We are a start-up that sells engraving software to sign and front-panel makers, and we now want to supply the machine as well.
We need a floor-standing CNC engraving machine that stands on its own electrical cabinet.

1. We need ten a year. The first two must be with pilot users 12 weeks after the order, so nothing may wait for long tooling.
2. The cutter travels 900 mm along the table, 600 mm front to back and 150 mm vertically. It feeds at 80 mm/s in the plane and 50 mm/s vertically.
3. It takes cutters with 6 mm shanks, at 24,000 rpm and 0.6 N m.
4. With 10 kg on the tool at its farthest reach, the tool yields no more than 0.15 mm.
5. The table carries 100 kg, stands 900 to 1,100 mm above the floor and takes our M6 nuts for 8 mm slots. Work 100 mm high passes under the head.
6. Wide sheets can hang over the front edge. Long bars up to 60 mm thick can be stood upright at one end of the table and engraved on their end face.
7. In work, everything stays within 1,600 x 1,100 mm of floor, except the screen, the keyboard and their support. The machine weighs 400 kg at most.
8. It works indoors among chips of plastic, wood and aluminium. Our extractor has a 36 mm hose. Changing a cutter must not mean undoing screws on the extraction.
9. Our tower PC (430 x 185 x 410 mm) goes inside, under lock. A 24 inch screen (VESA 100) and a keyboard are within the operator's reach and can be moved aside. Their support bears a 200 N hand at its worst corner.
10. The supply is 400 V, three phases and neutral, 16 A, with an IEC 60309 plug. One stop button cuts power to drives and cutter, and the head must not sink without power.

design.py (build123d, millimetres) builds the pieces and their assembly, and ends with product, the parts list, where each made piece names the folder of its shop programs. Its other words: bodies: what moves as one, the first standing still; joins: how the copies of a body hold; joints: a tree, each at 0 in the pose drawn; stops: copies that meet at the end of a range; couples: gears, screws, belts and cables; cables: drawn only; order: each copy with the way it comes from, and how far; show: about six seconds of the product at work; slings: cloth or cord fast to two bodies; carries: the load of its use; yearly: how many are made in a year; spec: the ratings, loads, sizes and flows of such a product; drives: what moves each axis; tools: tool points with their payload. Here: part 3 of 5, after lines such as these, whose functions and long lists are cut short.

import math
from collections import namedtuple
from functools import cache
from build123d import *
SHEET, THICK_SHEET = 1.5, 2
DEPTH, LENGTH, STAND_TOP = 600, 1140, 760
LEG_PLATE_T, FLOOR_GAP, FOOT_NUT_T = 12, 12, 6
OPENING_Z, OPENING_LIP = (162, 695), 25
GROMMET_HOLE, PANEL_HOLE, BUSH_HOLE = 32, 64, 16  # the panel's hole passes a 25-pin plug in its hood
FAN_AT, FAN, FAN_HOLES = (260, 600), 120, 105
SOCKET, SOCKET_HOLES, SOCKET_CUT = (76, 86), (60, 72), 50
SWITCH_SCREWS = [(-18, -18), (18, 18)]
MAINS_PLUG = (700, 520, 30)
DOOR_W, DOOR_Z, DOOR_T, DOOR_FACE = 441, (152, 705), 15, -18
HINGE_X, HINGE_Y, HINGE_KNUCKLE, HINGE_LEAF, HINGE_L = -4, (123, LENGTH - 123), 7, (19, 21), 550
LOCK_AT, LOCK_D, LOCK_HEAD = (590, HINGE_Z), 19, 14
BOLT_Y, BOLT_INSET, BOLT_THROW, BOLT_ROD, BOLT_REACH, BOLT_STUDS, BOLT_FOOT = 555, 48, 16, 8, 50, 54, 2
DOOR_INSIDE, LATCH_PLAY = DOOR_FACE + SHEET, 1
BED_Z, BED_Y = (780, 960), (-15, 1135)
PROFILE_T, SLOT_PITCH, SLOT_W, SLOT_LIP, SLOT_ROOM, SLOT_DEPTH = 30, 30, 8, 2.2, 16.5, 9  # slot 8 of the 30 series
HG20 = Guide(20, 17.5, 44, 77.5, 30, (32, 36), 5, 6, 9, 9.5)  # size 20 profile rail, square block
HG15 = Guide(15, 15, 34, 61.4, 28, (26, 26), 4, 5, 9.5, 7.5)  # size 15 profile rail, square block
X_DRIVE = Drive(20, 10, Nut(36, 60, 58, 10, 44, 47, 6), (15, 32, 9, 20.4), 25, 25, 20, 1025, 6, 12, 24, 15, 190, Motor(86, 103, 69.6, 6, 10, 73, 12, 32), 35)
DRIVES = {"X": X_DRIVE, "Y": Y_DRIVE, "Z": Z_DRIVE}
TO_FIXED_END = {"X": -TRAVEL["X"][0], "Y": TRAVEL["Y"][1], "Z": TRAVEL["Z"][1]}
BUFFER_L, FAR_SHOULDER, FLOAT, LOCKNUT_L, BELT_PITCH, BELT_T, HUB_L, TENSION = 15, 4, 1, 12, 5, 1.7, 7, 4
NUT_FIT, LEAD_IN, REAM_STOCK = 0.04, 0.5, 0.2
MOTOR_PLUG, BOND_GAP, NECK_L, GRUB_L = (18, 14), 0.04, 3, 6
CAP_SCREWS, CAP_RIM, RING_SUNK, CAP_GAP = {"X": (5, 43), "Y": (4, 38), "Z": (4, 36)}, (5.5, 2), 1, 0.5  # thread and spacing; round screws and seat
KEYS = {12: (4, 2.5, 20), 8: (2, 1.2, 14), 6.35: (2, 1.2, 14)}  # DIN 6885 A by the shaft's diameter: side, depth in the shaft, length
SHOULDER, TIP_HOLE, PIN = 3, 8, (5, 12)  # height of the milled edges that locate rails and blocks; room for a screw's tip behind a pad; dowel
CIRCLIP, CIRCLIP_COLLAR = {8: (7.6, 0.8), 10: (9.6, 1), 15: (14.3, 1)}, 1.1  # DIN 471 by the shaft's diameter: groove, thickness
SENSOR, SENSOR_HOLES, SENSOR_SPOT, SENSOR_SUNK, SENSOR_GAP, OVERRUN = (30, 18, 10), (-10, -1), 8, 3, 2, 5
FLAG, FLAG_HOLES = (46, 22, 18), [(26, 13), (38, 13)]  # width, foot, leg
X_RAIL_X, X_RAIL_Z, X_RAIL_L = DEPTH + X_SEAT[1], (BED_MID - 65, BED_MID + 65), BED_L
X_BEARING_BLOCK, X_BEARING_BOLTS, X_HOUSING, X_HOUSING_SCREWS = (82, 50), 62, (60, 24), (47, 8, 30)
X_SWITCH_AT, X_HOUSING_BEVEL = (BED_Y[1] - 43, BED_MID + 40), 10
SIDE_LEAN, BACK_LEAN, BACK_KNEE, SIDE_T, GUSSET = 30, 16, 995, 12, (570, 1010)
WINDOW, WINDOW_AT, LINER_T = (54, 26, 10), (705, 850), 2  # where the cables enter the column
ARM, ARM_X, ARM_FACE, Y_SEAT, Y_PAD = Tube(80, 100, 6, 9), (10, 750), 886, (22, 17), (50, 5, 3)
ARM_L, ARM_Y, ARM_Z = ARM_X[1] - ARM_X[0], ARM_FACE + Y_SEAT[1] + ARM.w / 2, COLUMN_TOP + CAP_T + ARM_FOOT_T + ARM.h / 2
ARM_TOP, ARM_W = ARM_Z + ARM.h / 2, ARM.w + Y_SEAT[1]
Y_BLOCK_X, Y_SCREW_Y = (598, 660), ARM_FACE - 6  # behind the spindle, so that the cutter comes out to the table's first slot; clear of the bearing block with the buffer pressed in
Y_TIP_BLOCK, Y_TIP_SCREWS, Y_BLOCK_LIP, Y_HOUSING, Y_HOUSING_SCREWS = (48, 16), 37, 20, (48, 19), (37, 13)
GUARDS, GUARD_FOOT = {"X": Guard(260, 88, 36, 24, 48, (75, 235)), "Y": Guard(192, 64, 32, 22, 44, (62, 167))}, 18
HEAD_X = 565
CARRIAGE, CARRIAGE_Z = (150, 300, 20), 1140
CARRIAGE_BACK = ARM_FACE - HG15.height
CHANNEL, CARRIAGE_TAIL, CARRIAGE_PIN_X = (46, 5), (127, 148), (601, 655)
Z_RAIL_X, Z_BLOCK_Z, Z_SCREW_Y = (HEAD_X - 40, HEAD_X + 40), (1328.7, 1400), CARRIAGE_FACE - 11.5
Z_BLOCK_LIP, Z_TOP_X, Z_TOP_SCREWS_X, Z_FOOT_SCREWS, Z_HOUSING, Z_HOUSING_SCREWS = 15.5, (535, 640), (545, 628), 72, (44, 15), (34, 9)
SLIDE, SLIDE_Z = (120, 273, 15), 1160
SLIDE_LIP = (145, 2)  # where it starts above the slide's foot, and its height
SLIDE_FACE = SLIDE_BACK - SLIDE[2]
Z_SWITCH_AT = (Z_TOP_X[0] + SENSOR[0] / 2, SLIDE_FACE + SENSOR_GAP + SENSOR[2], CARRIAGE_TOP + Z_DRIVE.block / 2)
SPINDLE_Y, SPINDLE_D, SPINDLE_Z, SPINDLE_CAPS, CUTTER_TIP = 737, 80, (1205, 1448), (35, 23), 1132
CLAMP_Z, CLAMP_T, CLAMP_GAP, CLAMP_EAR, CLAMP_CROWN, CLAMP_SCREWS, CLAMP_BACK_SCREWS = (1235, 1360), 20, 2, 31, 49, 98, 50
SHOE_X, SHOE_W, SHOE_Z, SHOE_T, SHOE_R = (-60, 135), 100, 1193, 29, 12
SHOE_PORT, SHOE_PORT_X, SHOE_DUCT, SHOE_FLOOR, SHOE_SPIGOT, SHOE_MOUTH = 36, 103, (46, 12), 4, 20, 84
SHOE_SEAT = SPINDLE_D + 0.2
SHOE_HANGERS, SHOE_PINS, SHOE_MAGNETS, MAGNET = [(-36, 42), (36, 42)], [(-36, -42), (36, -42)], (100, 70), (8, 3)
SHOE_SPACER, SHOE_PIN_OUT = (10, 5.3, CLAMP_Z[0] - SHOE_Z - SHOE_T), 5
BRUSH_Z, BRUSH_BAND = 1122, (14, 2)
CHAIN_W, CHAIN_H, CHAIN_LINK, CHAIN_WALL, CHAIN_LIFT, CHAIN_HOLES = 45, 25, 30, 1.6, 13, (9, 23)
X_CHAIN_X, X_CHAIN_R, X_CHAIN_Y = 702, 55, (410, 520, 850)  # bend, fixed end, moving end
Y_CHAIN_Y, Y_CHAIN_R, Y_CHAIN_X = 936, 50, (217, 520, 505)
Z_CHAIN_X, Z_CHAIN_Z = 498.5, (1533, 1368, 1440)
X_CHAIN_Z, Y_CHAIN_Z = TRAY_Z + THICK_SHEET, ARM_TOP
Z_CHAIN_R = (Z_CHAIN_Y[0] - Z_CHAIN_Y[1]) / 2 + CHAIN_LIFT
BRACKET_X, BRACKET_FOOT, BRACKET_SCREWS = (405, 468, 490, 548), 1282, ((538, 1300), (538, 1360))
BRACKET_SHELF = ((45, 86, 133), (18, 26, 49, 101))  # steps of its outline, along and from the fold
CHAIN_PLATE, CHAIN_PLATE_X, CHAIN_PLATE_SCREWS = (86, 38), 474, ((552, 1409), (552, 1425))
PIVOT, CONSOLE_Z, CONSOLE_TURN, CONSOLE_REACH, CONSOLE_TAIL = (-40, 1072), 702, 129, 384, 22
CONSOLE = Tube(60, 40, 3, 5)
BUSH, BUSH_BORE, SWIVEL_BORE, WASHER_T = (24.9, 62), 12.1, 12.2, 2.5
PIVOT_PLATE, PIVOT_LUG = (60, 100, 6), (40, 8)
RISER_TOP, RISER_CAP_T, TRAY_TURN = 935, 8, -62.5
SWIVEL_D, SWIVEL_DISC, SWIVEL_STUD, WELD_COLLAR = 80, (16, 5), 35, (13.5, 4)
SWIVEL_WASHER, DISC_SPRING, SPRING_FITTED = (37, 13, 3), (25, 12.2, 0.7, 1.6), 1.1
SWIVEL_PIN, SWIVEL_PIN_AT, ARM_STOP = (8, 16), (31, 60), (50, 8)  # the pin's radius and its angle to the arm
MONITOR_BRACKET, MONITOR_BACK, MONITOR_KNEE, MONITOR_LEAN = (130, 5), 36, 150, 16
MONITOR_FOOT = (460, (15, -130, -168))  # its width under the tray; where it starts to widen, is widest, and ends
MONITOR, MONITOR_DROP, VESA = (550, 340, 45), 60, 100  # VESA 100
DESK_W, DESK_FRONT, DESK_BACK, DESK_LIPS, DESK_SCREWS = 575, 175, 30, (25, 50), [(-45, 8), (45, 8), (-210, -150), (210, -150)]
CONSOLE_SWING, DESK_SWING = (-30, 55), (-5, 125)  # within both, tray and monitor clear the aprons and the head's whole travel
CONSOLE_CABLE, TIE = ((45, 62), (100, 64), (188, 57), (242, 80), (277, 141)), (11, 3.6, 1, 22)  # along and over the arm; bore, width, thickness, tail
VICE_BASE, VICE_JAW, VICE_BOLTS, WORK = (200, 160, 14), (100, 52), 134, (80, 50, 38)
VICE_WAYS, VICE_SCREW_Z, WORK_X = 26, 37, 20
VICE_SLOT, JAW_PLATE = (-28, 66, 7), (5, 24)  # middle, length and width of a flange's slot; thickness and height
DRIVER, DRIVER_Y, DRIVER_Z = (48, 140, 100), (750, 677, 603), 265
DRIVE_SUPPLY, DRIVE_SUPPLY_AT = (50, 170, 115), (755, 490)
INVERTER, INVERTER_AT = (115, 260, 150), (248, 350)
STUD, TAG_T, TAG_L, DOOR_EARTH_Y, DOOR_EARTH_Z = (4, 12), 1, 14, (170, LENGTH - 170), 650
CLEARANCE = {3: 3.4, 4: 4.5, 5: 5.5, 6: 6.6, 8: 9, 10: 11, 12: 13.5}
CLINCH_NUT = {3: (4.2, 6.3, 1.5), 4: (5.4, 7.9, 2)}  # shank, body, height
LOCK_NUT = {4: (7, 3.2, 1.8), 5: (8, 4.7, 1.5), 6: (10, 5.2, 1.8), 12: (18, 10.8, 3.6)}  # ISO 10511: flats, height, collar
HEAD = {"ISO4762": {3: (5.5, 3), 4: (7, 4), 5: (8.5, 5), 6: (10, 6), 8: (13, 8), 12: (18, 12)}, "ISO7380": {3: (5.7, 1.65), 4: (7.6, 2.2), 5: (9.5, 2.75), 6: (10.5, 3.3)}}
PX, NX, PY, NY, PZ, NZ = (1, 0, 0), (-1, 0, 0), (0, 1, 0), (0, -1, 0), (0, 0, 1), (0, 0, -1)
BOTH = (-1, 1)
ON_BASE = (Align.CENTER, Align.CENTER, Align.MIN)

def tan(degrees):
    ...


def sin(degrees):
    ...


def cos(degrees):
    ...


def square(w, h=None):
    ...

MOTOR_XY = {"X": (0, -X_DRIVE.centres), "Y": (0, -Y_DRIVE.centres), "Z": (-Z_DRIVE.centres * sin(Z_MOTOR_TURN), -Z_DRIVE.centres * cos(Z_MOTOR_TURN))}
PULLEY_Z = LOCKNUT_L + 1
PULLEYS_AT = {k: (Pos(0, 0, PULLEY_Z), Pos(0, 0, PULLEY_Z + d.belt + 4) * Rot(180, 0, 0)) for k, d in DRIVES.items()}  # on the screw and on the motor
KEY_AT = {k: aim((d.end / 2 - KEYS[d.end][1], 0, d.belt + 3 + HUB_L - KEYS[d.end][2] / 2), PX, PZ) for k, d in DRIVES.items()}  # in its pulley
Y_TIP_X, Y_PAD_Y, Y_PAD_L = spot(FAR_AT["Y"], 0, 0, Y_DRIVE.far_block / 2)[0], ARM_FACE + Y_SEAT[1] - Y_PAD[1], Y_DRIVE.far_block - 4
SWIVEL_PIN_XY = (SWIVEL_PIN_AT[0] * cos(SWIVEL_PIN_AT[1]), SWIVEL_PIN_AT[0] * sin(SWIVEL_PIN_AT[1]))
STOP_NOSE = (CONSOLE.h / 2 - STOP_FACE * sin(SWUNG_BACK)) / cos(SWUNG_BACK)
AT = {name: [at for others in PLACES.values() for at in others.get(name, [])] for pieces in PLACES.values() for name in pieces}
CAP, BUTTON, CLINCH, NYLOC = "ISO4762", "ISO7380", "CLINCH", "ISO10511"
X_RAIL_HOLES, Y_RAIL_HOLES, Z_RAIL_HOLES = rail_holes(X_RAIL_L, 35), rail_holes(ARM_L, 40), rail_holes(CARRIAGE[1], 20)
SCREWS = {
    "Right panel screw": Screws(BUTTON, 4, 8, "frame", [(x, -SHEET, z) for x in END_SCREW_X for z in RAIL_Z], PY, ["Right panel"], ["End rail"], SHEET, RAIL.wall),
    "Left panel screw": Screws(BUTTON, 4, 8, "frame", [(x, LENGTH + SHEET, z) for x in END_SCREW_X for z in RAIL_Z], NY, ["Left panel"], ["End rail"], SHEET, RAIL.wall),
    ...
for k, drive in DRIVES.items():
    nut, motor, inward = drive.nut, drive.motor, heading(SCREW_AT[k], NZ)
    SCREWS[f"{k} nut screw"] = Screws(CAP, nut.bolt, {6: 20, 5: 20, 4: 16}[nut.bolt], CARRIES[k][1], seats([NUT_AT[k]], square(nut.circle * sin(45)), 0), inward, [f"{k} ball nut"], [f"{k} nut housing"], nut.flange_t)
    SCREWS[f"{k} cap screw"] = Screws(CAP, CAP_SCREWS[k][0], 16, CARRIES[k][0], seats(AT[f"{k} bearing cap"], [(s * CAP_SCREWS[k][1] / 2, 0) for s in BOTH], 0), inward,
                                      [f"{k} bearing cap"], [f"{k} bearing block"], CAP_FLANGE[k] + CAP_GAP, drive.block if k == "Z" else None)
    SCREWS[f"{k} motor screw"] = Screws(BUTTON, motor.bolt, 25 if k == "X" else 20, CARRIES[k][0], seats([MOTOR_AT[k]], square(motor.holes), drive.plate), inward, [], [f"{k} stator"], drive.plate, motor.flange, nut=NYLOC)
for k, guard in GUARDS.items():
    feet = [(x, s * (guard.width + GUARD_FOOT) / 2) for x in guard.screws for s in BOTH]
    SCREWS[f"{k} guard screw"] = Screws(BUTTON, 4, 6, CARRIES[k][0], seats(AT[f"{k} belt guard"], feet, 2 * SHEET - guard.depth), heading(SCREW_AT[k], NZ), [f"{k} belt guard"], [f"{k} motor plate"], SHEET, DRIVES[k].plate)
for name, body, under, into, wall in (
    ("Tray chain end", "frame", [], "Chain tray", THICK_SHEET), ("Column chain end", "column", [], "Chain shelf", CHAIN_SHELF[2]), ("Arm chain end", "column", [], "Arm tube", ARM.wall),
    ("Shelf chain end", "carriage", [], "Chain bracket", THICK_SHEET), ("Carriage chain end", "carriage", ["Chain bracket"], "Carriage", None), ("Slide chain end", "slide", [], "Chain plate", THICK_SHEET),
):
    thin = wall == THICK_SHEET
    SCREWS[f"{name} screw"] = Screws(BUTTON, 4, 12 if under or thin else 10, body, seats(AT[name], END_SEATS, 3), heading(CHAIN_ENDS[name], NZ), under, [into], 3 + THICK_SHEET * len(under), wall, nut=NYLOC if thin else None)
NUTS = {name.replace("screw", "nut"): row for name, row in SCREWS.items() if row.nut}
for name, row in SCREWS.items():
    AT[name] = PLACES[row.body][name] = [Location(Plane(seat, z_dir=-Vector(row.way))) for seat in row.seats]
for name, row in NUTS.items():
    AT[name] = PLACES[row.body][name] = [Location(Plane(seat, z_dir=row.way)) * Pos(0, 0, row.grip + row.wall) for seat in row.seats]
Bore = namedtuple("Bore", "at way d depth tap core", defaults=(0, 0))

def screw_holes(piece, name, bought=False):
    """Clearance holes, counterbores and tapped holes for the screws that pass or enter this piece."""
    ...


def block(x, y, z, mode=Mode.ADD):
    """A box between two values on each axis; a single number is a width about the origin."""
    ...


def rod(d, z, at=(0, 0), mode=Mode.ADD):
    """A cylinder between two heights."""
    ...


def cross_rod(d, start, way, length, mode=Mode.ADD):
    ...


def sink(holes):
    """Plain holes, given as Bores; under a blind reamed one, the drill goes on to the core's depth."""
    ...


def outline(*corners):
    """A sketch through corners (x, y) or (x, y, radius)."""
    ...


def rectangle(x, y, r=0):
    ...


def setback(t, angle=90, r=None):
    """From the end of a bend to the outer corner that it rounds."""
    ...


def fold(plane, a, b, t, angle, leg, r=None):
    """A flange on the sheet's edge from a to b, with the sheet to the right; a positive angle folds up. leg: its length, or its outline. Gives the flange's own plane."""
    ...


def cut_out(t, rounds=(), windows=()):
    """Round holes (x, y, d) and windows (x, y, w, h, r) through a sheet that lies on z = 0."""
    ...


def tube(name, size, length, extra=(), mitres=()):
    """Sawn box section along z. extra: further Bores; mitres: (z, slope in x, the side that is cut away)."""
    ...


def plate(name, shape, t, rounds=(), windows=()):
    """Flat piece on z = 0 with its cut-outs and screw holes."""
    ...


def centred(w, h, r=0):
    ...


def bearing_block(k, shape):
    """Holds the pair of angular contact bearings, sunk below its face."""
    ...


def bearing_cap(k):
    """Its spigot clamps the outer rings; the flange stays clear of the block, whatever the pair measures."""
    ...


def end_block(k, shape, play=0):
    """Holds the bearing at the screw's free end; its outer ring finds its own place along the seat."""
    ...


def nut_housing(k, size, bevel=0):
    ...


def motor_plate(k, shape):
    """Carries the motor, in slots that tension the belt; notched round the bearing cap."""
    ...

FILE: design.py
@cache
def make_x_nut_housing():
    """Bevelled to pass the home switch."""
    return nut_housing("X", X_HOUSING, X_HOUSING_BEVEL)


@cache
def make_x_bearing_cap():
    return bearing_cap("X")


@cache
def make_y_bearing_cap():
    return bearing_cap("Y")


@cache
def make_z_bearing_cap():
    return bearing_cap("Z")


@cache
def make_switch_flag():
    (width, foot, leg), e = FLAG, setback(THICK_SHEET)
    with BuildPart() as piece:
        extrude(outline((0, e), (width, e), (width, foot, 3), (0, foot, 3)), THICK_SHEET, dir=PZ)
        fold(Plane.XY, (width, e), (0, e), THICK_SHEET, 90, [(0, 0), (width, 0), (width, leg - e, 2), (0, leg - e, 2)])
        screw_holes(piece, "Switch flag")
    return piece.part


@cache
def make_x_motor_plate():
    wide, narrow, back, front = 80, 64, GUARDS["X"].lip, -X_DRIVE.centres - 52
    return motor_plate("X", outline((wide, back, 6), (-wide, back, 6), (-wide, -60, 10), (-narrow, -130, 10), (-narrow, front, 6), (narrow, front, 6), (narrow, -130, 10), (wide, -60, 10)))


@cache
def make_y_bearing_block():
    """Also closes the arm's rear end."""
    return bearing_block("Y", rectangle((-ARM.h / 2, ARM.h / 2), (Y_SCREW_Y - ARM_FACE - ARM_W, Y_BLOCK_LIP), 2))


@cache
def make_y_end_block():
    return end_block("Y", rectangle((-Y_TIP_BLOCK[0] / 2, Y_TIP_BLOCK[0] / 2), (Y_SCREW_Y - Y_PAD_Y, Y_TIP_BLOCK[1]), 1))


@cache
def make_y_nut_housing():
    return nut_housing("Y", Y_HOUSING)


@cache
def make_y_motor_plate():
    return motor_plate("Y", rectangle((-ARM.h / 2, ARM.h / 2), (GUARDS["Y"].lip - GUARDS["Y"].length - 2, Y_BLOCK_LIP), 4))


@cache
def make_z_bearing_block():
    return bearing_block("Z", rectangle((HEAD_X - Z_TOP_X[1], HEAD_X - Z_TOP_X[0]), (Z_SCREW_Y - CARRIAGE_BACK, Z_SCREW_Y - Z_SWITCH_AT[1]), 2))


@cache
def make_z_end_block():
    return end_block("Z", rectangle((-CARRIAGE[0] / 2, CARRIAGE[0] / 2), (Z_SCREW_Y - CARRIAGE_BACK, Z_BLOCK_LIP), 2), BOND_GAP)


@cache
def make_z_nut_housing():
    return nut_housing("Z", Z_HOUSING)


@cache
def make_z_motor_plate():
    (mx, my), x, half = MOTOR_XY["Z"], (HEAD_X - Z_TOP_X[1], HEAD_X - Z_TOP_X[0]), 35
    return motor_plate("Z", outline((x[0], Z_BLOCK_LIP, 3), (x[1], Z_BLOCK_LIP, 3), (x[1], Z_SCREW_Y - CARRIAGE_BACK, 6), (mx + half, my - half, 6), (x[0], my - half, 6)))


# ==== Made pieces: head

LANDS = Z_RAIL_X[1] - Z_RAIL_X[0] - HG15.rail_w
LIP_X = Z_RAIL_X[1] - HEAD_X + HG15.block_w / 2
CARRIAGE_PINS = [Bore((at.position.X - HEAD_X, at.position.Z - CARRIAGE_Z, 0), PZ, PIN[0], CARRIAGE[2]) for at in AT["Carriage dowel"]]
SLIDE_PINS = [Bore((0, z + CLAMP_T / 2 - SLIDE_Z, SLIDE[2]), NZ, PIN[0], SLIDE[2]) for z in CLAMP_Z]
CLAMP_PINS = [Bore((0, SLIDE_FACE - SPINDLE_Y, CLAMP_T / 2), NY, PIN[0], PIN[1] / 2 + 1, core=PIN[1] / 2 + 1.5)]


@cache
def make_carriage():
    """Hangs by two dowels on the upper Y blocks and is the base of the Z axis: the rails lie against two lands, and a channel clears the Z nut."""
    (w, h, t), (tail, tail_h) = CARRIAGE, CARRIAGE_TAIL
    with BuildPart() as piece:
        extrude(outline((-w / 2, 0, 2), (tail, 0, 2), (tail, tail_h, 2), (w / 2, tail_h, 12), (w / 2, h, 2), (-w / 2, h, 2)), t, dir=PZ)
        block(LANDS, (0, h), (t, t + SHOULDER))
        block(CHANNEL[0], (0, h), (t - CHANNEL[1], t + SHOULDER), Mode.SUBTRACT)
        sink(CARRIAGE_PINS)
        screw_holes(piece, "Carriage")
    return piece.part


@cache
def make_slide():
    """A lip on its back lies against the rear rail's blocks; two dowels set the spindle's clamps in line with it."""
    (w, h, t), (start, high) = SLIDE, SLIDE_LIP
    with BuildPart() as piece:
        extrude(Plane.XY.offset(-high) * rectangle((-w / 2, w / 2), (0, h), 2), t + high, dir=PZ)
        block((-w / 2, LIP_X), (0, h), (-high, 0), Mode.SUBTRACT)
        block(w, (0, start), (-high, 0), Mode.SUBTRACT)
        sink(SLIDE_PINS)
        screw_holes(piece, "Slide")
    return piece.part


def clamp_half(name, shape, pins=()):
    with BuildPart() as piece:
        with BuildSketch():
            add(shape)
            Circle(SPINDLE_D / 2, mode=Mode.SUBTRACT)  # seat for an 80 mm spindle
        extrude(amount=CLAMP_T)
        sink(pins)
        screw_holes(piece, name)
    return piece.part


@cache
def make_spindle_clamp():
    return clamp_half("Spindle clamp", rectangle((-SLIDE[0] / 2, SLIDE[0] / 2), (CLAMP_GAP / 2, SLIDE_FACE - SPINDLE_Y), 2), CLAMP_PINS)


@cache
def make_clamp_cap():
    half, ear = SLIDE[0] / 2, CLAMP_SCREWS / 2 - 10
    side = [(half, -CLAMP_GAP / 2, 2), (half, -CLAMP_EAR, 2), (ear, -CLAMP_EAR, 8), (ear - CLAMP_CROWN + CLAMP_EAR, -CLAMP_CROWN, 8)]
    return clamp_half("Clamp cap", outline(*side, *((-x, y, r) for x, y, r in side[::-1])))


def shoe_outline(end, grow=0):
    return rectangle((SHOE_X[0] - grow, end + grow), (-SHOE_W / 2 - grow, SHOE_W / 2 + grow), SHOE_R + grow)


SHOE_POCKETS, FLOOR_POCKETS = ([Bore((x, y, z), way, MAGNET[0] + 0.1, MAGNET[1]) for x, y in square(*SHOE_MAGNETS)] for z, way in ((0, PZ), (SHOE_SPIGOT, NZ)))
SHOE_PIN_HOLES = [Bore((x, y, 0), PZ, PIN[0], PIN[1] - SHOE_PIN_OUT + 1, core=PIN[1] - SHOE_PIN_OUT + 1.5) for x, y in SHOE_PINS]
FLOOR_PIN_HOLES = [Bore((x, y, SHOE_SPIGOT), NZ, PIN[0] + 0.2, SHOE_PIN_OUT + 1) for x, y in SHOE_PINS]


@cache
def make_dust_shoe():
    """Hangs under the lower clamp, and two screws steady it on the spindle's nose; a duct in its underside leads from the cutter to the extraction port."""
    with BuildPart() as piece:
        extrude(shoe_outline(SHOE_X[1]), SHOE_T)
        with BuildSketch():
            with Locations((SHOE_PORT_X / 2, 0)):
                SlotCenterToCenter(SHOE_PORT_X, SHOE_DUCT[0])
        extrude(amount=SHOE_DUCT[1], mode=Mode.SUBTRACT)
        cut_out(SHOE_T, [(0, 0, SHOE_SEAT), (SHOE_PORT_X, 0, SHOE_PORT)])  # port for a 36 mm extractor hose
        chamfer(piece.edges().filter_by(GeomType.CIRCLE).group_by(Axis.Z)[-1].sort_by(SortBy.RADIUS)[-1], LEAD_IN)
        sink(SHOE_POCKETS + SHOE_PIN_HOLES)
        screw_holes(piece, "Dust shoe")
    return piece.part


@cache
def make_shoe_floor():
    """Shuts the duct; the brush is wrapped round its spigot. It hangs on magnets and pulls off by hand, which bares the spindle's flats and nut."""
    with BuildPart() as piece:
        extrude(shoe_outline(-SHOE_X[0]), SHOE_SPIGOT - SHOE_FLOOR)
        extrude(Plane.XY.offset(SHOE_SPIGOT - SHOE_FLOOR) * shoe_outline(SHOE_X[1]), SHOE_FLOOR)
        cut_out(SHOE_SPIGOT, [(0, 0, SHOE_MOUTH)])
        sink(FLOOR_POCKETS + FLOOR_PIN_HOLES)
        screw_holes(piece, "Shoe floor")
    return piece.part


@cache
def make_chain_bracket():
    """A gusset behind the carriage; its shelf takes the Y chain, its upright tab the Z chain."""
    nose, fold_end, edge, tail = BRACKET_X
    shelf = Y_CHAIN_Z + 2 * Y_CHAIN_R - BRACKET_FOOT - setback(THICK_SHEET)
    tab, width, ((knee, start, end), (tip, near, neck, reach)) = Z_CHAIN_Z[1] + 2 - BRACKET_FOOT, fold_end - nose, BRACKET_SHELF
    with BuildPart() as piece:
        extrude(outline((edge, 0, 3), (tail, 0, 3), (tail, tab, 3), (fold_end + 4, tab, 3), (fold_end + 4, shelf - 4, 1.5), (fold_end, shelf - 4, 1.5), (fold_end, shelf), (nose, shelf), (nose, shelf - 10, 3)), THICK_SHEET)
        fold(Plane.XY, (nose, shelf), (fold_end, shelf), THICK_SHEET, -90, [(0, 0), (width, 0), (width, near, 3), (end, near, 3), (end, reach, 3), (start, reach, 3), (start, neck, 3), (knee, neck, 3), (0, tip, 3)])
        screw_holes(piece, "Chain bracket")
    return piece.part

@cache
def make_chain_plate():
    """Takes the Z chain's end; its tab is the Z switch's flag."""
    (w, h), middle = CHAIN_PLATE, Z_SWITCH_AT[0] - SENSOR_SPOT - CHAIN_PLATE_X
    left, right, top = middle - FLAG[2] / 2, middle + FLAG[2] / 2, Z_SWITCH_AT[2] + OVERRUN - TO_FIXED_END["Z"] - Z_CHAIN_Z[2] + h
    return plate("Chain plate", outline((0, 0, 3), (w, 0, 3), (w, h, 3), (right, h, 2), (right, top, 2), (left, top, 2), (left, h, 2), (0, h, 3)), THICK_SHEET)


# ==== Made pieces: console

@cache
def make_pivot_plate():
    return plate("Pivot plate", centred(*PIVOT_PLATE[:2], 4), PIVOT_PLATE[2])


PIVOT_BORE = [Bore((0, 0, PIVOT_LUG[1]), NZ, BUSH_BORE, PIVOT_LUG[1])]


@cache
def make_pivot_lug():
    """The pair is welded on with bush and washers clamped between, so the bolt has no gap to take up."""
    half, root = PIVOT_LUG[0] / 2, -PIVOT[0] - PIVOT_PLATE[2]
    return plate("Pivot lug", outline((root, -half), (root, half), (-half, half, half - 2), (-half, -half, half - 2)), PIVOT_LUG[1], [(0, 0, BUSH_BORE)])


@cache
def make_arm_stop():
    """Welded on the pivot plate; it ends the arm's swing both ways."""
    return plate("Arm stop", rectangle((0, -PIVOT[0] - PIVOT_PLATE[2] - STOP_NOSE), (-ARM_STOP[0] / 2, ARM_STOP[0] / 2)), ARM_STOP[1])


BUSH_HOLES = [Bore((CONSOLE.w / 2, 0, 0), NX, BUSH[0] + 0.1, CONSOLE.w)]


@cache
def make_console_arm():
    return tube("Console arm", CONSOLE, (-CONSOLE_TAIL, CONSOLE_REACH + CONSOLE.w), BUSH_HOLES, [(CONSOLE_REACH, -1, 1)])


@cache
def make_console_riser():
    return tube("Console riser", CONSOLE, (-CONSOLE.w, RISER_TOP - CONSOLE_Z), mitres=[(0, -1, -1)])


BUSH_PIVOT = [Bore((0, 0, BUSH[1]), NZ, BUSH_BORE, BUSH[1])]


@cache
def make_console_bush():
    r, bore = BUSH[0] / 2, BUSH_BORE / 2
    with BuildPart() as piece:
        with BuildSketch(Plane.XZ) as section:
            Polygon((bore, 0), (r, 0), (r, BUSH[1]), (bore, BUSH[1]), align=None)
            chamfer(section.vertices().group_by(Axis.X)[-1], LEAD_IN)
        revolve(axis=Axis.Z)
    return piece.part


SWIVEL_PIN_HOLE = [Bore((*SWIVEL_PIN_XY, RISER_CAP_T), NZ, SWIVEL_PIN[0], RISER_CAP_T)]


@cache
def make_riser_cap():
    """A turntable wide enough to bear a hand on the tray's corner; its pin ends the desk's swing."""
    return plate("Riser cap", centred(SWIVEL_D, SWIVEL_D, 30), RISER_CAP_T, [(*SWIVEL_PIN_XY, SWIVEL_PIN[0])])


@cache
def make_swivel_disc():
    """The desk's friction face; its bore clears the stud's weld collar."""
    return plate("Swivel disc", centred(SWIVEL_D, SWIVEL_D, 30), SWIVEL_DISC[1], [(0, 0, SWIVEL_DISC[0]), (*SWIVEL_PIN_XY, SWIVEL_PIN[0] + 0.5)])


@cache
def make_monitor_bracket():
    """Turns on the riser as far as its slot allows, spreads under the tray to its front corners, and rises behind it to the monitor's VESA 100 holes."""
    (w, t), (spread, (waist, shoulder, toe)) = MONITOR_BRACKET, MONITOR_FOOT
    heel, rise = MONITOR_BACK - t, MONITOR_KNEE - 2 * t - setback(t, MONITOR_LEAN)
    top = MONITOR[1] / 2 - MONITOR_DROP + VESA / 2 + 15
    side = [(spread / 2, toe, 10), (spread / 2, shoulder, 10), (w / 2, waist, 20), (w / 2, heel)]
    # The slot is 0.4 wider than the pin, so its ends' centres stand 0.2 inside the swing.
    radius, first = SWIVEL_PIN_AT[0], CONSOLE_TURN + SWIVEL_PIN_AT[1] - TRAY_TURN + DESK_SWING[0]
    inset = math.degrees(0.2 / radius)
    with BuildPart() as piece:
        with BuildSketch():
            add(outline(*side, *((-x, *rest) for x, *rest in side[::-1])))
            with BuildLine(mode=Mode.PRIVATE):
                track = CenterArc((0, 0), radius, first + inset, DESK_SWING[1] - DESK_SWING[0] - 2 * inset)
            SlotArc(track, SWIVEL_PIN[0] + 0.4, mode=Mode.SUBTRACT)
        extrude(amount=t)
        post = fold(Plane.XY, (-w / 2, heel), (w / 2, heel), t, 90, rise)
        fold(post, (0, rise), (w, rise), t, -MONITOR_LEAN, [(0, 0), (w, 0), (w, top, 10), (0, top, 10)])
        cut_out(t, [(0, 0, SWIVEL_BORE)])
        screw_holes(piece, "Monitor bracket")
    return piece.part


@cache
def make_keyboard_tray():
    half, e = DESK_W / 2, setback(THICK_SHEET)
    front, back = e - DESK_FRONT, DESK_BACK - e
    lips = [[(0, 0), (DESK_W, 0), (DESK_W, lip - e, 10), (0, lip - e, 10)] for lip in DESK_LIPS]
    with BuildPart() as piece:
        extrude(rectangle((-half, half), (front, back)), THICK_SHEET)
        fold(Plane.XY, (half, front), (-half, front), THICK_SHEET, -90, lips[0])
        fold(Plane.XY, (-half, back), (half, back), THICK_SHEET, 90, lips[1])
        cut_out(THICK_SHEET, [(0, 0, CLEARANCE[12])])
        screw_holes(piece, "Keyboard tray")
    return piece.part


# ==== Bought pieces: fasteners

def hexagon(flats, z, mode=Mode.ADD):
    with BuildSketch(Plane.XY.offset(z[0])) as sketch:
        RegularPolygon(flats / 2, 6, major_radius=False)
    extrude(sketch.sketch, z[1] - z[0], mode=mode)


@cache
def make_screw(standard, d, length):
    (head, high), tip = HEAD[standard][d], min(0.12 * d, 0.6)
    crown = [(head / 2, 0.9 * high), (head / 2 - 0.09 * high, high)] if standard == CAP else [(head / 2, 0.15 * high), (0.455 * head, 0.4 * high), (0.2 * head, high)]
    with BuildPart() as piece:
        revolve(Plane.XZ * outline((0, -length), (d / 2 - tip, -length), (d / 2, tip - length), (d / 2, 0), (head / 2, 0), *crown, (0, high)), Axis.Z)
        hexagon((0.8 if standard == CAP else 0.6) * d, (0.45 * high, high), Mode.SUBTRACT)
    return piece.part


def screws(name):
    row = SCREWS[name]
    return [at * make_screw(row.standard, row.d, row.length) for at in AT[name]]


@cache
def ring(outside, bore, high):
    with BuildPart() as piece:
        rod(outside, (0, high))
        rod(bore, (0, high), mode=Mode.SUBTRACT)
    return piece.part


@cache
def nut(flats, d, high, collar=0):
    with BuildPart() as piece:
        hexagon(flats, (0, high))
        if collar:
            rod(flats - 1.1, (high, high + collar))
        rod(d, (0, high + collar), mode=Mode.SUBTRACT)
    return piece.part


def lock_nut(d):
    flats, high, collar = LOCK_NUT[d]
    return nut(flats, d, high, collar)


@cache
def clinch_nut(d):
    shank, body, high = CLINCH_NUT[d]
    with BuildPart() as piece:
        rod(shank, (-0.9, 0))
        rod(body, (0, high))
        rod(d, (-0.9, high), mode=Mode.SUBTRACT)
    return piece.part


def nuts(name):
    row = NUTS[name]
    return [at * (clinch_nut if row.nut == CLINCH else lock_nut)(row.d) for at in AT[name]]


@cache
def stud(d, length):
    with BuildPart() as piece:
        rod(d, (0, length))
        chamfer(piece.edges().sort_by(Axis.Z)[-1], 0.12 * d)
    return piece.part


@cache
def make_earth_tag():
    with BuildPart() as piece:
        rod(9, (0, TAG_T))
        block((0, TAG_L - 1), 3, (0, TAG_T))
        cross_rod(4, (6, 0, 2.1), PX, TAG_L - 6)
        rod(4.3, (0, TAG_T), mode=Mode.SUBTRACT)
    return piece.part


@cache
def make_grub():
    with BuildPart() as piece:
        rod(4, (-GRUB_L, 0))
        chamfer(piece.edges().sort_by(Axis.Z)[0], 0.48)
        hexagon(2, (-2, 0), Mode.SUBTRACT)
    return piece.part


@cache
def make_pivot_bolt():
    with BuildPart() as piece:
        rod(12, (-100, 0))
        hexagon(18, (0, 7.5))
    return piece.part


@cache
def dowel(d, length):
    with BuildPart() as piece:
        rod(d, (0, length))
        chamfer(piece.edges().filter_by(GeomType.CIRCLE), d / 10)
    return piece.part


@cache
def make_magnet():
    with BuildPart() as piece:
        rod(MAGNET[0], (0, MAGNET[1]))
        chamfer(piece.edges().filter_by(GeomType.CIRCLE), 0.16)
    return piece.part


@cache
def make_swivel_stud():
    with BuildPart() as piece:
        add(stud(12, SWIVEL_STUD))
        rod(WELD_COLLAR[0], (0, WELD_COLLAR[1]))
    return piece.part


@cache
def make_swivel_spring():
    """Stands on its rim, at its free height; the nut presses it down."""
    outside, bore, t, high = DISC_SPRING
    with BuildPart() as piece:
        revolve(Plane.XZ * outline((outside / 2, 0), (outside / 2, t), (bore / 2, high), (bore / 2, high - t)), Axis.Z)
    return piece.part


@cache
def make_cable_tie():
    bore, width, t, tail = TIE
    with BuildPart() as piece:
        rod(bore + 2 * t, (-width / 2, width / 2))
        block((-bore / 2 - 5, 0), 5, width + 1.4)
        block((-bore / 2 - tail, 0), t, width)
        rod(bore, (-width, width), mode=Mode.SUBTRACT)
    return piece.part


@cache
def make_levelling_foot():
    with BuildPart() as piece:
        rod(50, (0, FLOOR_GAP - 7))
        rod(12, (0, 50))
    return piece.part


@cache
def make_bed_pad():
    return ring(50, CLEARANCE[12], BED_Z[0] - STAND_TOP)


@cache
def make_z_bumper():
    with BuildPart() as piece:
        Cone(4.2, 5, 3, align=(Align.CENTER, Align.CENTER, Align.MAX))
    return piece.part


@cache
def make_slot_nut():
    half, neck = SLOT_ROOM / 2 - 0.4, SLOT_W / 2 - 0.1
    side = [(neck, SLOT_LIP - 0.5), (neck, 0), (half, 0), (half, -2.3), (half - 3, -5.3)]
    with BuildPart() as piece:
        extrude(Plane.XZ * outline(*side, *((-x, z) for x, z in side[::-1])), 10, both=True)
        screw_holes(piece, "Slot nut", True)
    return piece.part


@cache
def grommet(hole, t):
    r = hole / 2
    with BuildPart() as piece:
        revolve(Plane.XZ * outline((r - 2, -2), (r + 2, -2), (r + 2, 0), (r, 0), (r, t), (r + 2, t), (r + 2, t + 2), (r - 2, t + 2)), Axis.Z)
    return piece.part


@cache
def push_in_bush(hole, wall, length):
    r = hole / 2
    with BuildPart() as piece:
        revolve(Plane.XZ * outline((r - wall, -length), (r - wall / 2, -length), (r + 0.25, 2 - length), (r + 0.25, 0), (r + 2, 0), (r + 2, wall), (r - wall, wall)), Axis.Z)
    return piece.part


@cache
def make_access_plug():
    with BuildPart() as piece:
        add(push_in_bush(BUSH_HOLE, 1.5, ARM.wall + 2))
        rod(BUSH_HOLE, (0, 1.5))
    return piece.part


@cache
def make_window_liner():
    """A rubber channel round the edge of the cheek's window."""
    def edge(grow):
        return centred(WINDOW[0] + 2 * grow, WINDOW[1] + 2 * grow, WINDOW[2] + grow)

    with BuildPart() as piece:
        extrude(edge(0), SIDE_T)
        for z in (-LINER_T, SIDE_T):
            extrude(Plane.XY.offset(z) * edge(LINER_T), LINER_T)
        extrude(Plane.XY.offset(-LINER_T) * edge(-LINER_T), SIDE_T + 2 * LINER_T, mode=Mode.SUBTRACT)
    return piece.part


# ==== Bought pieces: guides and drives

def rail_section(guide, play=0):
    w, h = guide.rail_w / 2 + play, guide.rail_h + play
    side = [(w, 0), (w, 0.3 * h), (w - 2, 0.3 * h + 2), (w - 2, 0.75 * h - 2), (w, 0.75 * h), (w, h - 1.5), (w - 1.5, h)]
    return Plane.YZ * outline(*side, *((-y, z) for y, z in side[::-1]))


def guide_rail(guide, length, holes):
    with BuildPart() as piece:
        extrude(rail_section(guide), length, dir=PX)
        with Locations(*((x, 0, guide.rail_h) for x in holes)):
            CounterBoreHole(CLEARANCE[guide.bolt] / 2, guide.sink / 2, guide.rail_h - guide.seat)
    return piece.part


def guide_block(name, guide):
    """Steel body between two end caps with wipers."""
    with BuildPart() as piece:
        block(0.65 * guide.block_l, guide.block_w, (4.5, guide.height))
        block(guide.block_l, guide.block_w - 1, (4.5, guide.height - 1))
        extrude(rail_section(guide, 0.05), guide.block_l, both=True, mode=Mode.SUBTRACT)
        screw_holes(piece, name, True)
    return piece.part


@cache
def make_x_rail():
    return guide_rail(HG20, X_RAIL_L, X_RAIL_HOLES)


@cache
def make_y_rail():
    return guide_rail(HG15, ARM_L, Y_RAIL_HOLES)


@cache
def make_z_rail():
    return guide_rail(HG15, CARRIAGE[1], Z_RAIL_HOLES)


@cache
def make_block(k):
    return guide_block(f"{k} block", HG20 if k == "X" else HG15)


def pulley_length(d):
    return d.belt + 4 + HUB_L


@cache
def make_key(k):
    side, _, length = KEYS[DRIVES[k].end]
    with BuildPart() as piece:
        with BuildSketch():
            SlotOverall(length, side)
        extrude(amount=side)
    return piece.part


@cache
def make_ball_screw(k):
    """With its ends finished for bearings, lock nut and pulley; necks at both ends of the thread bear on the inner rings alone."""
    d = DRIVES[k]
    journal, _, width, race = d.bearing
    pair = -RING_SUNK - 2 * width
    far, end = -d.far - FAR_SHOULDER - FLOAT, PULLEY_Z + pulley_length(d)
    root, clip = CIRCLIP[journal]
    groove = far - width - clip - 0.1
    with BuildPart() as piece:
        rod(d.d, (far + NECK_L, pair - NECK_L))
        rod(math.floor(race - 1), (far, pair))
        rod(journal, (far - width, PULLEY_Z))
        rod(root, (groove, far - width))
        rod(journal, (groove - CIRCLIP_COLLAR, groove))
        rod(d.end, (PULLEY_Z, end))
        add(PULLEYS_AT[k][0] * KEY_AT[k] * make_key(k), mode=Mode.SUBTRACT)
    return piece.part


@cache
def make_ball_nut(k):
    d = DRIVES[k]
    with BuildPart() as piece:
        rod(d.nut.flange, (-d.nut.flange_t, 0))
        block(d.nut.flange + 2, d.nut.flats, (-d.nut.flange_t, 0), Mode.INTERSECT)
        rod(d.nut.d, (-d.nut.length, 0))
        rod(d.d + 0.1, (-d.nut.length, 0), mode=Mode.SUBTRACT)
        for s in BOTH:
            rod(CLEARANCE[d.nut.bolt], (-d.nut.flange_t, 0), (s * d.nut.circle / 2, 0), Mode.SUBTRACT)
        screw_holes(piece, f"{k} ball nut", True)
    return piece.part


def make_inner_ring(k):
    bore, _, width, race = DRIVES[k].bearing
    return ring(race, bore, width)


def make_outer_ring(k):
    _, outside, width, race = DRIVES[k].bearing
    return ring(outside, race + 0.1, width)


@cache
def make_circlip(k):
    journal, _, _, race = DRIVES[k].bearing
    root, t = CIRCLIP[journal]
    with BuildPart() as piece:
        rod(race - 0.6, (0, t))
        rod(root, (0, t), mode=Mode.SUBTRACT)
        block((0, race), 1.5, (0, t), Mode.SUBTRACT)
    return piece.part


def make_buffer(k):
    return ring(DRIVES[k].buffer, DRIVES[k].d + 2, BUFFER_L)


@cache
def make_lock_nut(k):
    d = DRIVES[k]
    with BuildPart() as piece:
        rod(d.bearing[3] - 0.4, (0, d.plate))
        hexagon(d.bearing[0] + 6, (d.plate + 1, LOCKNUT_L))
        rod(d.bearing[0] + 4, (0, LOCKNUT_L))
        rod(d.bearing[0], (0, LOCKNUT_L), mode=Mode.SUBTRACT)
    return piece.part


def pulley_radius(d):
    return d.teeth * BELT_PITCH / (2 * math.pi) - 0.57  # HTD 5M


def hub_d(d):
    return d.end + 16


@cache
def make_pulley(k):
    d = DRIVES[k]
    r, wide, (side, sunk, _) = pulley_radius(d), d.belt + 4, KEYS[d.end]
    with BuildPart() as piece:
        with BuildSketch():
            Circle(r)
            with PolarLocations(r - 0.5, d.teeth):
                Circle(1.5, mode=Mode.SUBTRACT)
        extrude(amount=wide)
        for z in (0, wide - 1):
            rod(2 * r + 5, (z, z + 1))
        rod(hub_d(d), (wide, wide + HUB_L))
        rod(d.end, (0, wide + HUB_L), mode=Mode.SUBTRACT)
        block((0, d.end / 2 - sunk + side + 0.2), side, (0, wide + HUB_L), Mode.SUBTRACT)
        cross_rod(4, (0, 0, wide + HUB_L / 2), PX, r, Mode.SUBTRACT)
    return piece.part


@cache
def make_belt(k):
    d = DRIVES[k]
    with BuildPart() as piece:
        with BuildSketch():
            with Locations((d.centres / 2, 0)):
                SlotCenterToCenter(d.centres, 2 * (pulley_radius(d) + BELT_T))
                SlotCenterToCenter(d.centres, 2 * pulley_radius(d), mode=Mode.SUBTRACT)
        extrude(amount=d.belt)
    return piece.part


@cache
def make_stator(k):
    m = DRIVES[k].motor
    with BuildPart() as piece:
        block(m.size, m.size, (-m.length, 0))
        chamfer(piece.edges().filter_by(Axis.Z), 2.5)
        with Locations(*((x, y, -m.length) for x, y in square(m.size))):
            Box(0.36 * m.size, 0.36 * m.size, m.length - m.flange, align=ON_BASE, mode=Mode.SUBTRACT)
        rod(m.pilot, (0, 1.6))
        block(MOTOR_PLUG[0], MOTOR_PLUG[0], (-m.length - MOTOR_PLUG[1], -m.length))
        rod(0.55 * m.size + 0.5, (14 + m.brake - m.length, -14), mode=Mode.SUBTRACT)
        rod(m.shaft + 0.05, (4 + m.brake - m.length, 2), mode=Mode.SUBTRACT)
        screw_holes(piece, f"{k} stator", True)
    return piece.part


@cache
def make_rotor(k):
    m = DRIVES[k].motor
    with BuildPart() as piece:
        rod(m.shaft, (5 + m.brake - m.length, m.shaft_l + 1))
        rod(0.55 * m.size, (14.1 + m.brake - m.length, -14.1))
        add(PULLEYS_AT[k][1] * KEY_AT[k] * make_key(k), mode=Mode.SUBTRACT)
    return piece.part


@cache
def make_switch(k):
    with BuildPart() as piece:
        block(*SENSOR[:2], (0, SENSOR[2]))
        rod(9, (SENSOR[2] - 0.2, SENSOR[2]), (SENSOR_SPOT, 0), Mode.SUBTRACT)
        screw_holes(piece, f"{k} switch", True)
    return piece.part


def chain_joints(r, fixed, moving, grow=0):
    """The pivots of a chain that comes in along -x, turns about the origin and leaves along +x."""
    runs = [[length * n / round(length / CHAIN_LINK) for n in range(1, round(length / CHAIN_LINK) + 1)] for length in (fixed, moving)]
    r += grow
    return [(x, -r) for x in runs[0][::-1]] + [(-r * sin(a), -r * cos(a)) for a in range(0, 181, 30)] + [(x, r) for x in runs[1]]


def chain(r, fixed, moving):
    """Links with two side plates and two crossbars each."""
    def band(h):
        return outline(*chain_joints(r, fixed, moving, h / 2), *chain_joints(r, fixed, moving, -h / 2)[::-1])

    joints = [Vector(p) for p in chain_joints(r, fixed, moving)]
    with BuildPart() as piece:
        extrude(band(CHAIN_H), CHAIN_W / 2, both=True)
        extrude(band(CHAIN_H - 2 * CHAIN_WALL), CHAIN_W / 2 - CHAIN_WALL, both=True, mode=Mode.SUBTRACT)
        with Locations(*(Plane(p, b - a, PZ) for a, p, b in zip(joints, joints[1:], joints[2:]))):
            Box(5, CHAIN_H + 6, CHAIN_W - 2 * CHAIN_WALL, mode=Mode.SUBTRACT)
        with Locations(*joints[1:-1], (fixed - 7, -r), (moving - 7, r)):
            Cylinder(2.6, CHAIN_W, mode=Mode.SUBTRACT)
    return piece.part


CHAINS = {"X": (X_CHAIN_R, X_CHAIN_Y), "Y": (Y_CHAIN_R, Y_CHAIN_X), "Z": (Z_CHAIN_R, Z_CHAIN_Z)}


@cache
def make_chain(k):
    r, (bend, fixed, moving) = CHAINS[k]
    return chain(r, abs(fixed - bend), abs(moving - bend))


@cache
def make_chain_end():
    """A foot with two cheeks, whose pins spring into the chain's last link, and a comb that the cables are tied to."""
    with BuildPart() as piece:
        block((-14, 31), CHAIN_W + 4.4, (0, CHAIN_H))
        block((-14, 31), CHAIN_W + 0.4, (3, CHAIN_H), Mode.SUBTRACT)
        block((-14, 1), CHAIN_W + 0.4, (0, 3), Mode.SUBTRACT)
        for s in BOTH:
            cross_rod(5.2, (-7, s * (CHAIN_W / 2 + 1), CHAIN_LIFT), (0, -s, 0), 1.8)
        for s in BOTH:
            block((21, 31), tuple(sorted((s * 6, s * CHAIN_W / 2))), (0, 1.4), Mode.SUBTRACT)
            for y in (7.5, 14, 20.5):
                block((21, 31), (s * y - 1.5, s * y + 1.5), (0, 3), Mode.SUBTRACT)
        for x in CHAIN_HOLES:
            rod(CLEARANCE[4], (0, 3), (x, 0), Mode.SUBTRACT)
    return piece.part


# ==== Bought pieces: spindle, brush, vice

SPINDLE_L = SPINDLE_Z[1] - SPINDLE_Z[0]
SPINDLE_PLUG, SPINDLE_SOCKET = 36, 20
COLLET_NUT, SHAFT_END, COLLET_END, SHANK = (-47, -29), -39, -22, 6


@cache
def make_spindle_stator():
    with BuildPart() as piece:
        rod(SPINDLE_D, (SPINDLE_CAPS[0], SPINDLE_L - SPINDLE_CAPS[1]))
        rod(18, (SPINDLE_CAPS[0], SPINDLE_L + SPINDLE_PLUG - 12))
        rod(13, (SPINDLE_L, SPINDLE_L + SPINDLE_PLUG))
        rod(8.4, (SPINDLE_L + SPINDLE_SOCKET, SPINDLE_L + SPINDLE_PLUG), mode=Mode.SUBTRACT)
        rod(22.05, (0, SPINDLE_L - SPINDLE_CAPS[1] - 4), mode=Mode.SUBTRACT)
        rod(38.6, (70, 185), mode=Mode.SUBTRACT)
    return piece.part


@cache
def make_spindle_top():
    with BuildPart() as piece:
        rod(SPINDLE_D, (SPINDLE_L - SPINDLE_CAPS[1], SPINDLE_L))
        chamfer(piece.edges().sort_by(Axis.Z)[-1], 1.5)
        with Locations((0, 0, SPINDLE_L - 12)), PolarLocations(29, 8):
            Cylinder(3, 12, align=ON_BASE, mode=Mode.SUBTRACT)
        rod(18, (0, SPINDLE_L), mode=Mode.SUBTRACT)
    return piece.part


@cache
def make_spindle_nose():
    with BuildPart() as piece:
        rod(SPINDLE_D, (0, SPINDLE_CAPS[0]))
        rod(48, (-14, 0))
        rod(22.05, (-14, SPINDLE_CAPS[0]), mode=Mode.SUBTRACT)
    return piece.part


@cache
def make_spindle_rotor():
    with BuildPart() as piece:
        rod(22, (SHAFT_END, SPINDLE_L - SPINDLE_CAPS[1] - 5))
        rod(38, (70.1, 184.9))
        revolve(collet_section(0), Axis.Z, mode=Mode.SUBTRACT)
        rod(10, (COLLET_END, -8), mode=Mode.SUBTRACT)
        for flat in ((9, 12), (-12, -9)):  # for an 18 mm spanner
            block(flat, 22, (-24, -16), Mode.SUBTRACT)
    return piece.part


def collet_section(bore):
    """ER16: an 8 degree taper that sits in the shaft, and a 30 degree nose on which the nut pushes."""
    nose, shoulder = COLLET_NUT[0], COLLET_NUT[0] + 4
    return Plane.XZ * outline((bore, nose), (8 - 4 * tan(30), nose), (8, shoulder), (8, SHAFT_END), (8 - (COLLET_END - SHAFT_END) * tan(8), COLLET_END), (bore, COLLET_END))


@cache
def make_collet():
    with BuildPart() as piece:
        revolve(collet_section(SHANK / 2 - 0.02), Axis.Z)
        with Locations((0, 0, COLLET_NUT[0])), PolarLocations(0, 3):
            Box(18, 0.4, 21, align=ON_BASE, mode=Mode.SUBTRACT)
    return piece.part


@cache
def make_collet_nut():
    with BuildPart() as piece:
        hexagon(25, COLLET_NUT)
        revolve(collet_section(0), Axis.Z, mode=Mode.SUBTRACT)
        rod(22, (SHAFT_END - 3, COLLET_NUT[1]), mode=Mode.SUBTRACT)
    return piece.part


@cache
def make_cutter():
    """Half-round engraving cutter, 60 degrees, 6 mm shank."""
    with BuildPart() as piece:
        revolve(Plane.XZ * outline((0, 0), (0.1, 0), (SHANK / 2, 5), (SHANK / 2, 50), (0, 50)), Axis.Z)
        block((0.05, 4), 8, (0, 12), Mode.SUBTRACT)
    return piece.part


@cache
def make_brush_band():
    with BuildPart() as piece:
        extrude(shoe_outline(-SHOE_X[0], BRUSH_BAND[1]), BRUSH_BAND[0])
        extrude(shoe_outline(-SHOE_X[0]), BRUSH_BAND[0], mode=Mode.SUBTRACT)
        screw_holes(piece, "Brush band", True)
    return piece.part


@cache
def make_brush():
    high = SHOE_Z - SHOE_SPIGOT - BRUSH_Z
    with BuildPart() as piece:
        for grow, mode in ((1.8, Mode.ADD), (0.3, Mode.SUBTRACT)):
            loft([shoe_outline(-SHOE_X[0], grow + 3), Plane.XY.offset(high) * shoe_outline(-SHOE_X[0], grow)], ruled=True, mode=mode)
    return piece.part


JAWS_X = (WORK_X - WORK[0] / 2, WORK_X + WORK[0] / 2)
JAW_T = 26


@cache
def make_jaw_plate():
    with BuildPart() as piece:
        block(JAW_PLATE[0], VICE_JAW[0], (0, JAW_PLATE[1]))
    return piece.part


def jaw_seats():
    """Lets the hardened plates into the jaws."""
    block((JAWS_X[0] - JAW_PLATE[0], JAWS_X[1] + JAW_PLATE[0]), VICE_JAW[0], (VICE_JAW[1] - JAW_PLATE[1], VICE_JAW[1]), Mode.SUBTRACT)


def jaw_tongue(play):
    side = [(13 + play, VICE_WAYS), (13 + play, 18 + play), (19 + play, 18 + play), (19 + play, 12 - play)]
    return outline(*side, *((-y, z) for y, z in side[::-1]))


@cache
def make_vice():
    """Base with its ways, slotted flanges, fixed jaw and nut."""
    half, (jaw, high) = VICE_BASE[0] / 2, VICE_JAW
    with BuildPart() as piece:
        extrude(rectangle((-half + 20, half), (-VICE_BASE[1] / 2, VICE_BASE[1] / 2), 10), VICE_BASE[2])
        block((-half, half - 5), 80, (0, VICE_WAYS))
        extrude(Plane.YZ.offset(30 - half) * jaw_tongue(0.1), JAWS_X[1] - 34 + half, dir=PX, mode=Mode.SUBTRACT)
        extrude(Plane.XY.offset(VICE_BASE[2]) * rectangle((JAWS_X[1], half - 5), (-jaw / 2, jaw / 2), 2), high - VICE_BASE[2])
        jaw_seats()
        extrude(Plane.YZ.offset(-half) * outline((-15, 0), (15, 0), (15, high - 4, 8), (-15, high - 4, 8)), 24, dir=PX)
        with BuildSketch():
            with Locations(*((VICE_SLOT[0], s * VICE_BOLTS / 2) for s in BOTH)):
                SlotOverall(*VICE_SLOT[1:])
        extrude(amount=VICE_BASE[2], mode=Mode.SUBTRACT)
        cross_rod(14, (-half, 0, VICE_SCREW_Z), PX, 24, Mode.SUBTRACT)
        screw_holes(piece, "Vice", True)
    return piece.part


@cache
def make_vice_jaw():
    start = JAWS_X[0] - JAW_T
    with BuildPart() as piece:
        extrude(Plane.XY.offset(VICE_WAYS) * rectangle((start, JAWS_X[0]), (-VICE_JAW[0] / 2, VICE_JAW[0] / 2), 2), VICE_JAW[1] - VICE_WAYS)
        extrude(Plane.YZ.offset(start) * jaw_tongue(0), JAW_T, dir=PX)
        jaw_seats()
        cross_rod(21, (start, 0, VICE_SCREW_Z), NX, 8)
        cross_rod(14.1, (start + 10, 0, VICE_SCREW_Z), NX, 18, Mode.SUBTRACT)
    return piece.part


@cache
def make_vice_spindle():
    half = VICE_BASE[0] / 2
    with BuildPart() as piece:
        cross_rod(14, (-half - 22, 0, VICE_SCREW_Z), PX, half + 22 + JAWS_X[0] - JAW_T + 10)
        cross_rod(19, (-half - 24, 0, VICE_SCREW_Z), PX, 16)
        cross_rod(9, (-half - 14, 0, VICE_SCREW_Z), (-cos(25), 0, -sin(25)), 76)
    return piece.part


@cache
def make_workpiece():
    with BuildPart() as piece:
        Box(*WORK, align=ON_BASE)
    return piece.part


# ==== Bought pieces: door fittings

def hinge_leaf(name, fixed):
    """Half of a piano hinge about its pin; the two leaves take turns along it."""
    knuckles, r = 11, HINGE_KNUCKLE / 2
    step = HINGE_L / knuckles
    with BuildPart() as piece:
        if fixed:
            block((-HINGE_X - SHEET, -HINGE_X), (-HINGE_LEAF[0], -r - 0.5), HINGE_L)
        else:
            block((-HINGE_X - 2 * SHEET, -HINGE_X - SHEET), (r + 0.5, HINGE_LEAF[1]), HINGE_L)
        for n in range(0 if fixed else 1, knuckles, 2):
            z = (n * step - HINGE_L / 2 + 0.1, (n + 1) * step - HINGE_L / 2 - 0.1)
            rod(HINGE_KNUCKLE, z)
            block(*(((-HINGE_X - SHEET, -HINGE_X), (-r - 1, 0)) if fixed else ((-HINGE_X - 2 * SHEET, -HINGE_X - SHEET), (0, r + 1))), z)
        rod(3 if fixed else 3.1, (-HINGE_L / 2 + 0.1, HINGE_L / 2 - 0.1), mode=Mode.ADD if fixed else Mode.SUBTRACT)
        screw_holes(piece, name, True)
    return piece.part


@cache
def make_hinge():
    return hinge_leaf("Hinge", True)


@cache
def make_hinge_leaf():
    return hinge_leaf("Right hinge leaf", False)


@cache
def make_door_catch():
    with BuildPart() as piece:
        block((0, 25), 36, (-13, 0))
        block((25, 38), 38, (-3, 0))
        screw_holes(piece, "Door catch", True)
    return piece.part


@cache
def make_lock_barrel():
    with BuildPart() as piece:
        rod(28, (0, LOCK_HEAD))
        fillet(piece.edges().sort_by(Axis.Z)[-1], 2)
        rod(LOCK_D, (-DOOR_T, 0))
        rod(12.1, (-DOOR_T, LOCK_HEAD), mode=Mode.SUBTRACT)
        rod(15.1, (1, LOCK_HEAD), mode=Mode.SUBTRACT)
    return piece.part


@cache
def make_lock_core():
    with BuildPart() as piece:
        rod(12, (-DOOR_T - LATCH_PLAY, 2))
        rod(15, (1.1, LOCK_HEAD))
        block(8, 8, (-DOOR_T - LATCH_PLAY - 1.8, 0))
        block(1.5, 8, (-1, LOCK_HEAD), Mode.SUBTRACT)
        screw_holes(piece, "Lock core", True)
    return piece.part


@cache
def make_lock_tongue():
    with BuildPart() as piece:
        extrude(rectangle((-9, 36), (-9, 9), 5), 2)
        block(8.05, 8.05, (0, 2), Mode.SUBTRACT)
    return piece.part


BOLT_OFFSET, BOLT_KNOB = OPENING_LIP + LATCH_PLAY + BOLT_ROD / 2 - DOOR_INSIDE, 6


@cache
def make_door_bolt():
    """A foot, a web and the rod's guide; the rod shoots along x, and its knob's slot ends the throw."""
    top = BOLT_OFFSET + BOLT_ROD
    with BuildPart() as piece:
        extrude(centred(BOLT_STUDS + 16, 20, 3), BOLT_FOOT)
        block(40, 4, (0, BOLT_OFFSET))
        block(40, 2 * BOLT_ROD, (BOLT_OFFSET - BOLT_ROD, top))
        cross_rod(BOLT_ROD + 0.1, (-20, 0, BOLT_OFFSET), PX, 40, Mode.SUBTRACT)
        block(BOLT_THROW + BOLT_KNOB, BOLT_KNOB + 0.2, (BOLT_OFFSET, top), Mode.SUBTRACT)
        cut_out(BOLT_FOOT, [(s * BOLT_STUDS / 2, 0, CLEARANCE[STUD[0]]) for s in BOTH])
    return piece.part


@cache
def make_bolt_rod():
    with BuildPart() as piece:
        cross_rod(BOLT_ROD, (-20, 0, BOLT_OFFSET), PX, 20 + BOLT_REACH)
        chamfer(piece.edges().sort_by(Axis.X)[-1], 1.5)
        rod(BOLT_KNOB, (BOLT_OFFSET, BOLT_OFFSET + 18), (BOLT_THROW / 2, 0))
    return piece.part


# ==== Bought pieces: switches, sockets, electrics

def operator(bezel):
    """The threaded body of a 22 mm panel device, with its bezel."""
    rod(22, (-36, 0))
    rod(29, (0, bezel))


@cache
def make_button():
    with BuildPart() as piece:
        operator(9)
        rod(22, (9, 13))
        fillet(piece.edges().sort_by(Axis.Z)[-1], 2)
    return piece.part


@cache
def make_vacuum_selector():
    with BuildPart() as piece:
        operator(9)
        block(6, 26, (9, 24))
    return piece.part


@cache
def make_pc_button():
    with BuildPart() as piece:
        rod(22, (-36, 0))
        extrude(centred(30, 34, 3), 10)
        extrude(Plane.XY.offset(7) * centred(16, 18, 2), 3, mode=Mode.SUBTRACT)
    return piece.part


@cache
def make_stop_button():
    with BuildPart() as piece:
        operator(8)
        rod(31, (8, 32))
    return piece.part


@cache
def make_stop_mushroom():
    with BuildPart() as piece:
        rod(40, (36, 52))
        fillet(piece.edges().sort_by(Axis.Z)[-1], 5)
        rod(24, (32, 36))
    return piece.part


@cache
def make_isolator():
    with BuildPart() as piece:
        block(46, 46, (-60, 0))
        block(6, 6, (0, 18))
        screw_holes(piece, "Isolator", True)
    return piece.part


@cache
def make_isolator_plate():
    with BuildPart() as piece:
        extrude(centred(54, 54, 4), 9.5)
        extrude(Plane.XY.offset(8) * centred(49, 49, 2), 1.5, mode=Mode.SUBTRACT)
        cut_out(8, [(0, 0, 12)])
        for x, y in SWITCH_SCREWS:
            rod(9, (3, 8), (x, y), Mode.SUBTRACT)
        screw_holes(piece, "Isolator plate", True)
    return piece.part


@cache
def make_isolator_knob():
    with BuildPart() as piece:
        rod(36, (8.5, 18))
        extrude(Plane.XY.offset(18) * centred(10, 42, 3), 14)
        block(6, 6, (8.5, 18 - SHEET), Mode.SUBTRACT)
    return piece.part


@cache
def make_gland():
    with BuildPart() as piece:
        rod(16, (-8, 0))
        hexagon(19, (0, 3.5))
        revolve(Plane.XZ * outline((0, 3.5), (7.6, 3.5), (7.6, 5.5), (10.6, 5.5), (10.6, 19), (10, 20), (7.6, 25), (0, 25)), Axis.Z)
        rod(9, (-8, 25), mode=Mode.SUBTRACT)
    return piece.part


@cache
def make_gland_plug():
    with BuildPart() as piece:
        rod(9.3, (7, 25))
        rod(12, (25, 27))
    return piece.part


@cache
def make_mains_plug():
    """IEC 60309, 16 A, 3P+N+E: a shroud of 56 round four pins of 5 and an earth pin of 7, on a circle of 26.5."""
    r = MAINS_PLUG[2]
    with BuildPart() as piece:
        revolve(Plane.XZ * outline((0, 0), (12, 0), (14, 25), (r - 4, 50), (r - 4, 84), (r, 84), (r, 94), (28, 94), (28, 131), (25, 131), (25, 94), (0, 94)), Axis.Z)
        for n in range(5):
            rod(5 if n else 7, (94, 130), (13.25 * cos(72 * n), 13.25 * sin(72 * n)))
    return piece.part


@cache
def make_socket():
    with BuildPart() as piece:
        extrude(centred(*SOCKET, 4), 4)
        extrude(centred(62, 62, 6), 22)
        cross_rod(9, (-22, 32, 19), PX, 44)
        block(16, (-37, -30), (18, 22))
        rod(SOCKET_CUT - 4, (-32, 0))
        screw_holes(piece, "Socket", True)
    return piece.part


@cache
def make_fan():
    with BuildPart() as piece:
        extrude(centred(FAN, FAN, 6), 25)
        rod(FAN - 5, (0, 25), mode=Mode.SUBTRACT)
        rod(44, (0, 23))
        block(FAN - 2, 5, (0, 3))
        with Locations((0, 0, 14)), PolarLocations(36, 7):
            Box(36, 22, 1.5, rotation=(35, 0, 0))
        for d in range(FAN - 21, 0, -18):  # finger guard
            rod(d, (25, 27))
            rod(d - 4, (25, 27), mode=Mode.SUBTRACT)
        block(FAN, 2, (25, 27))
        block(2, FAN, (25, 27))
        screw_holes(piece, "Fan", True)
    return piece.part


def cased(piece, name, size):
    """A device's case with a fixing ear above and below."""
    block(*size[:2], (0, size[2]))
    block(min(size[0], 40), size[1] + 24, (0, 2))
    screw_holes(piece, name, True)

@cache
def make_stepper_driver():
    with BuildPart() as piece:
        cased(piece, "Stepper driver", DRIVER)
        with Locations(*((DRIVER[0] / 2 - 6, 0, z) for z in range(12, DRIVER[2] - 5, 10))):
            Box(12, DRIVER[1], 6, mode=Mode.SUBTRACT)
    return piece.part


@cache
def make_driver_plug():
    with BuildPart() as piece:
        block((-18, -6), (-55, 50), (0, 12))
        with Locations(*((-12, y, 9) for y in (*range(-50, -15, 6), *range(15, 50, 6)))):
            Cylinder(1.7, 3, align=ON_BASE, mode=Mode.SUBTRACT)
    return piece.part


@cache
def make_drive_supply():
    with BuildPart() as piece:
        cased(piece, "Drive supply", DRIVE_SUPPLY)
        with Locations((0, 10, DRIVE_SUPPLY[2])), GridLocations(0, 12, 1, 10):
            Box(34, 5, 4, mode=Mode.SUBTRACT)
    return piece.part


@cache
def make_inverter():
    with BuildPart() as piece:
        cased(piece, "Inverter", INVERTER)
        block(66, (10, 110), (INVERTER[2], INVERTER[2] + 6))
        block(50, (80, 102), (INVERTER[2] + 5, INVERTER[2] + 6), Mode.SUBTRACT)
        with Locations((0, 48, INVERTER[2] + 6)), GridLocations(17, 16, 3, 3):
            Box(11, 9, 3)
        with Locations((0, INVERTER[1] / 2, 75)), GridLocations(12, 0, 8, 1):
            Box(5, 6, 100, mode=Mode.SUBTRACT)
    return piece.part
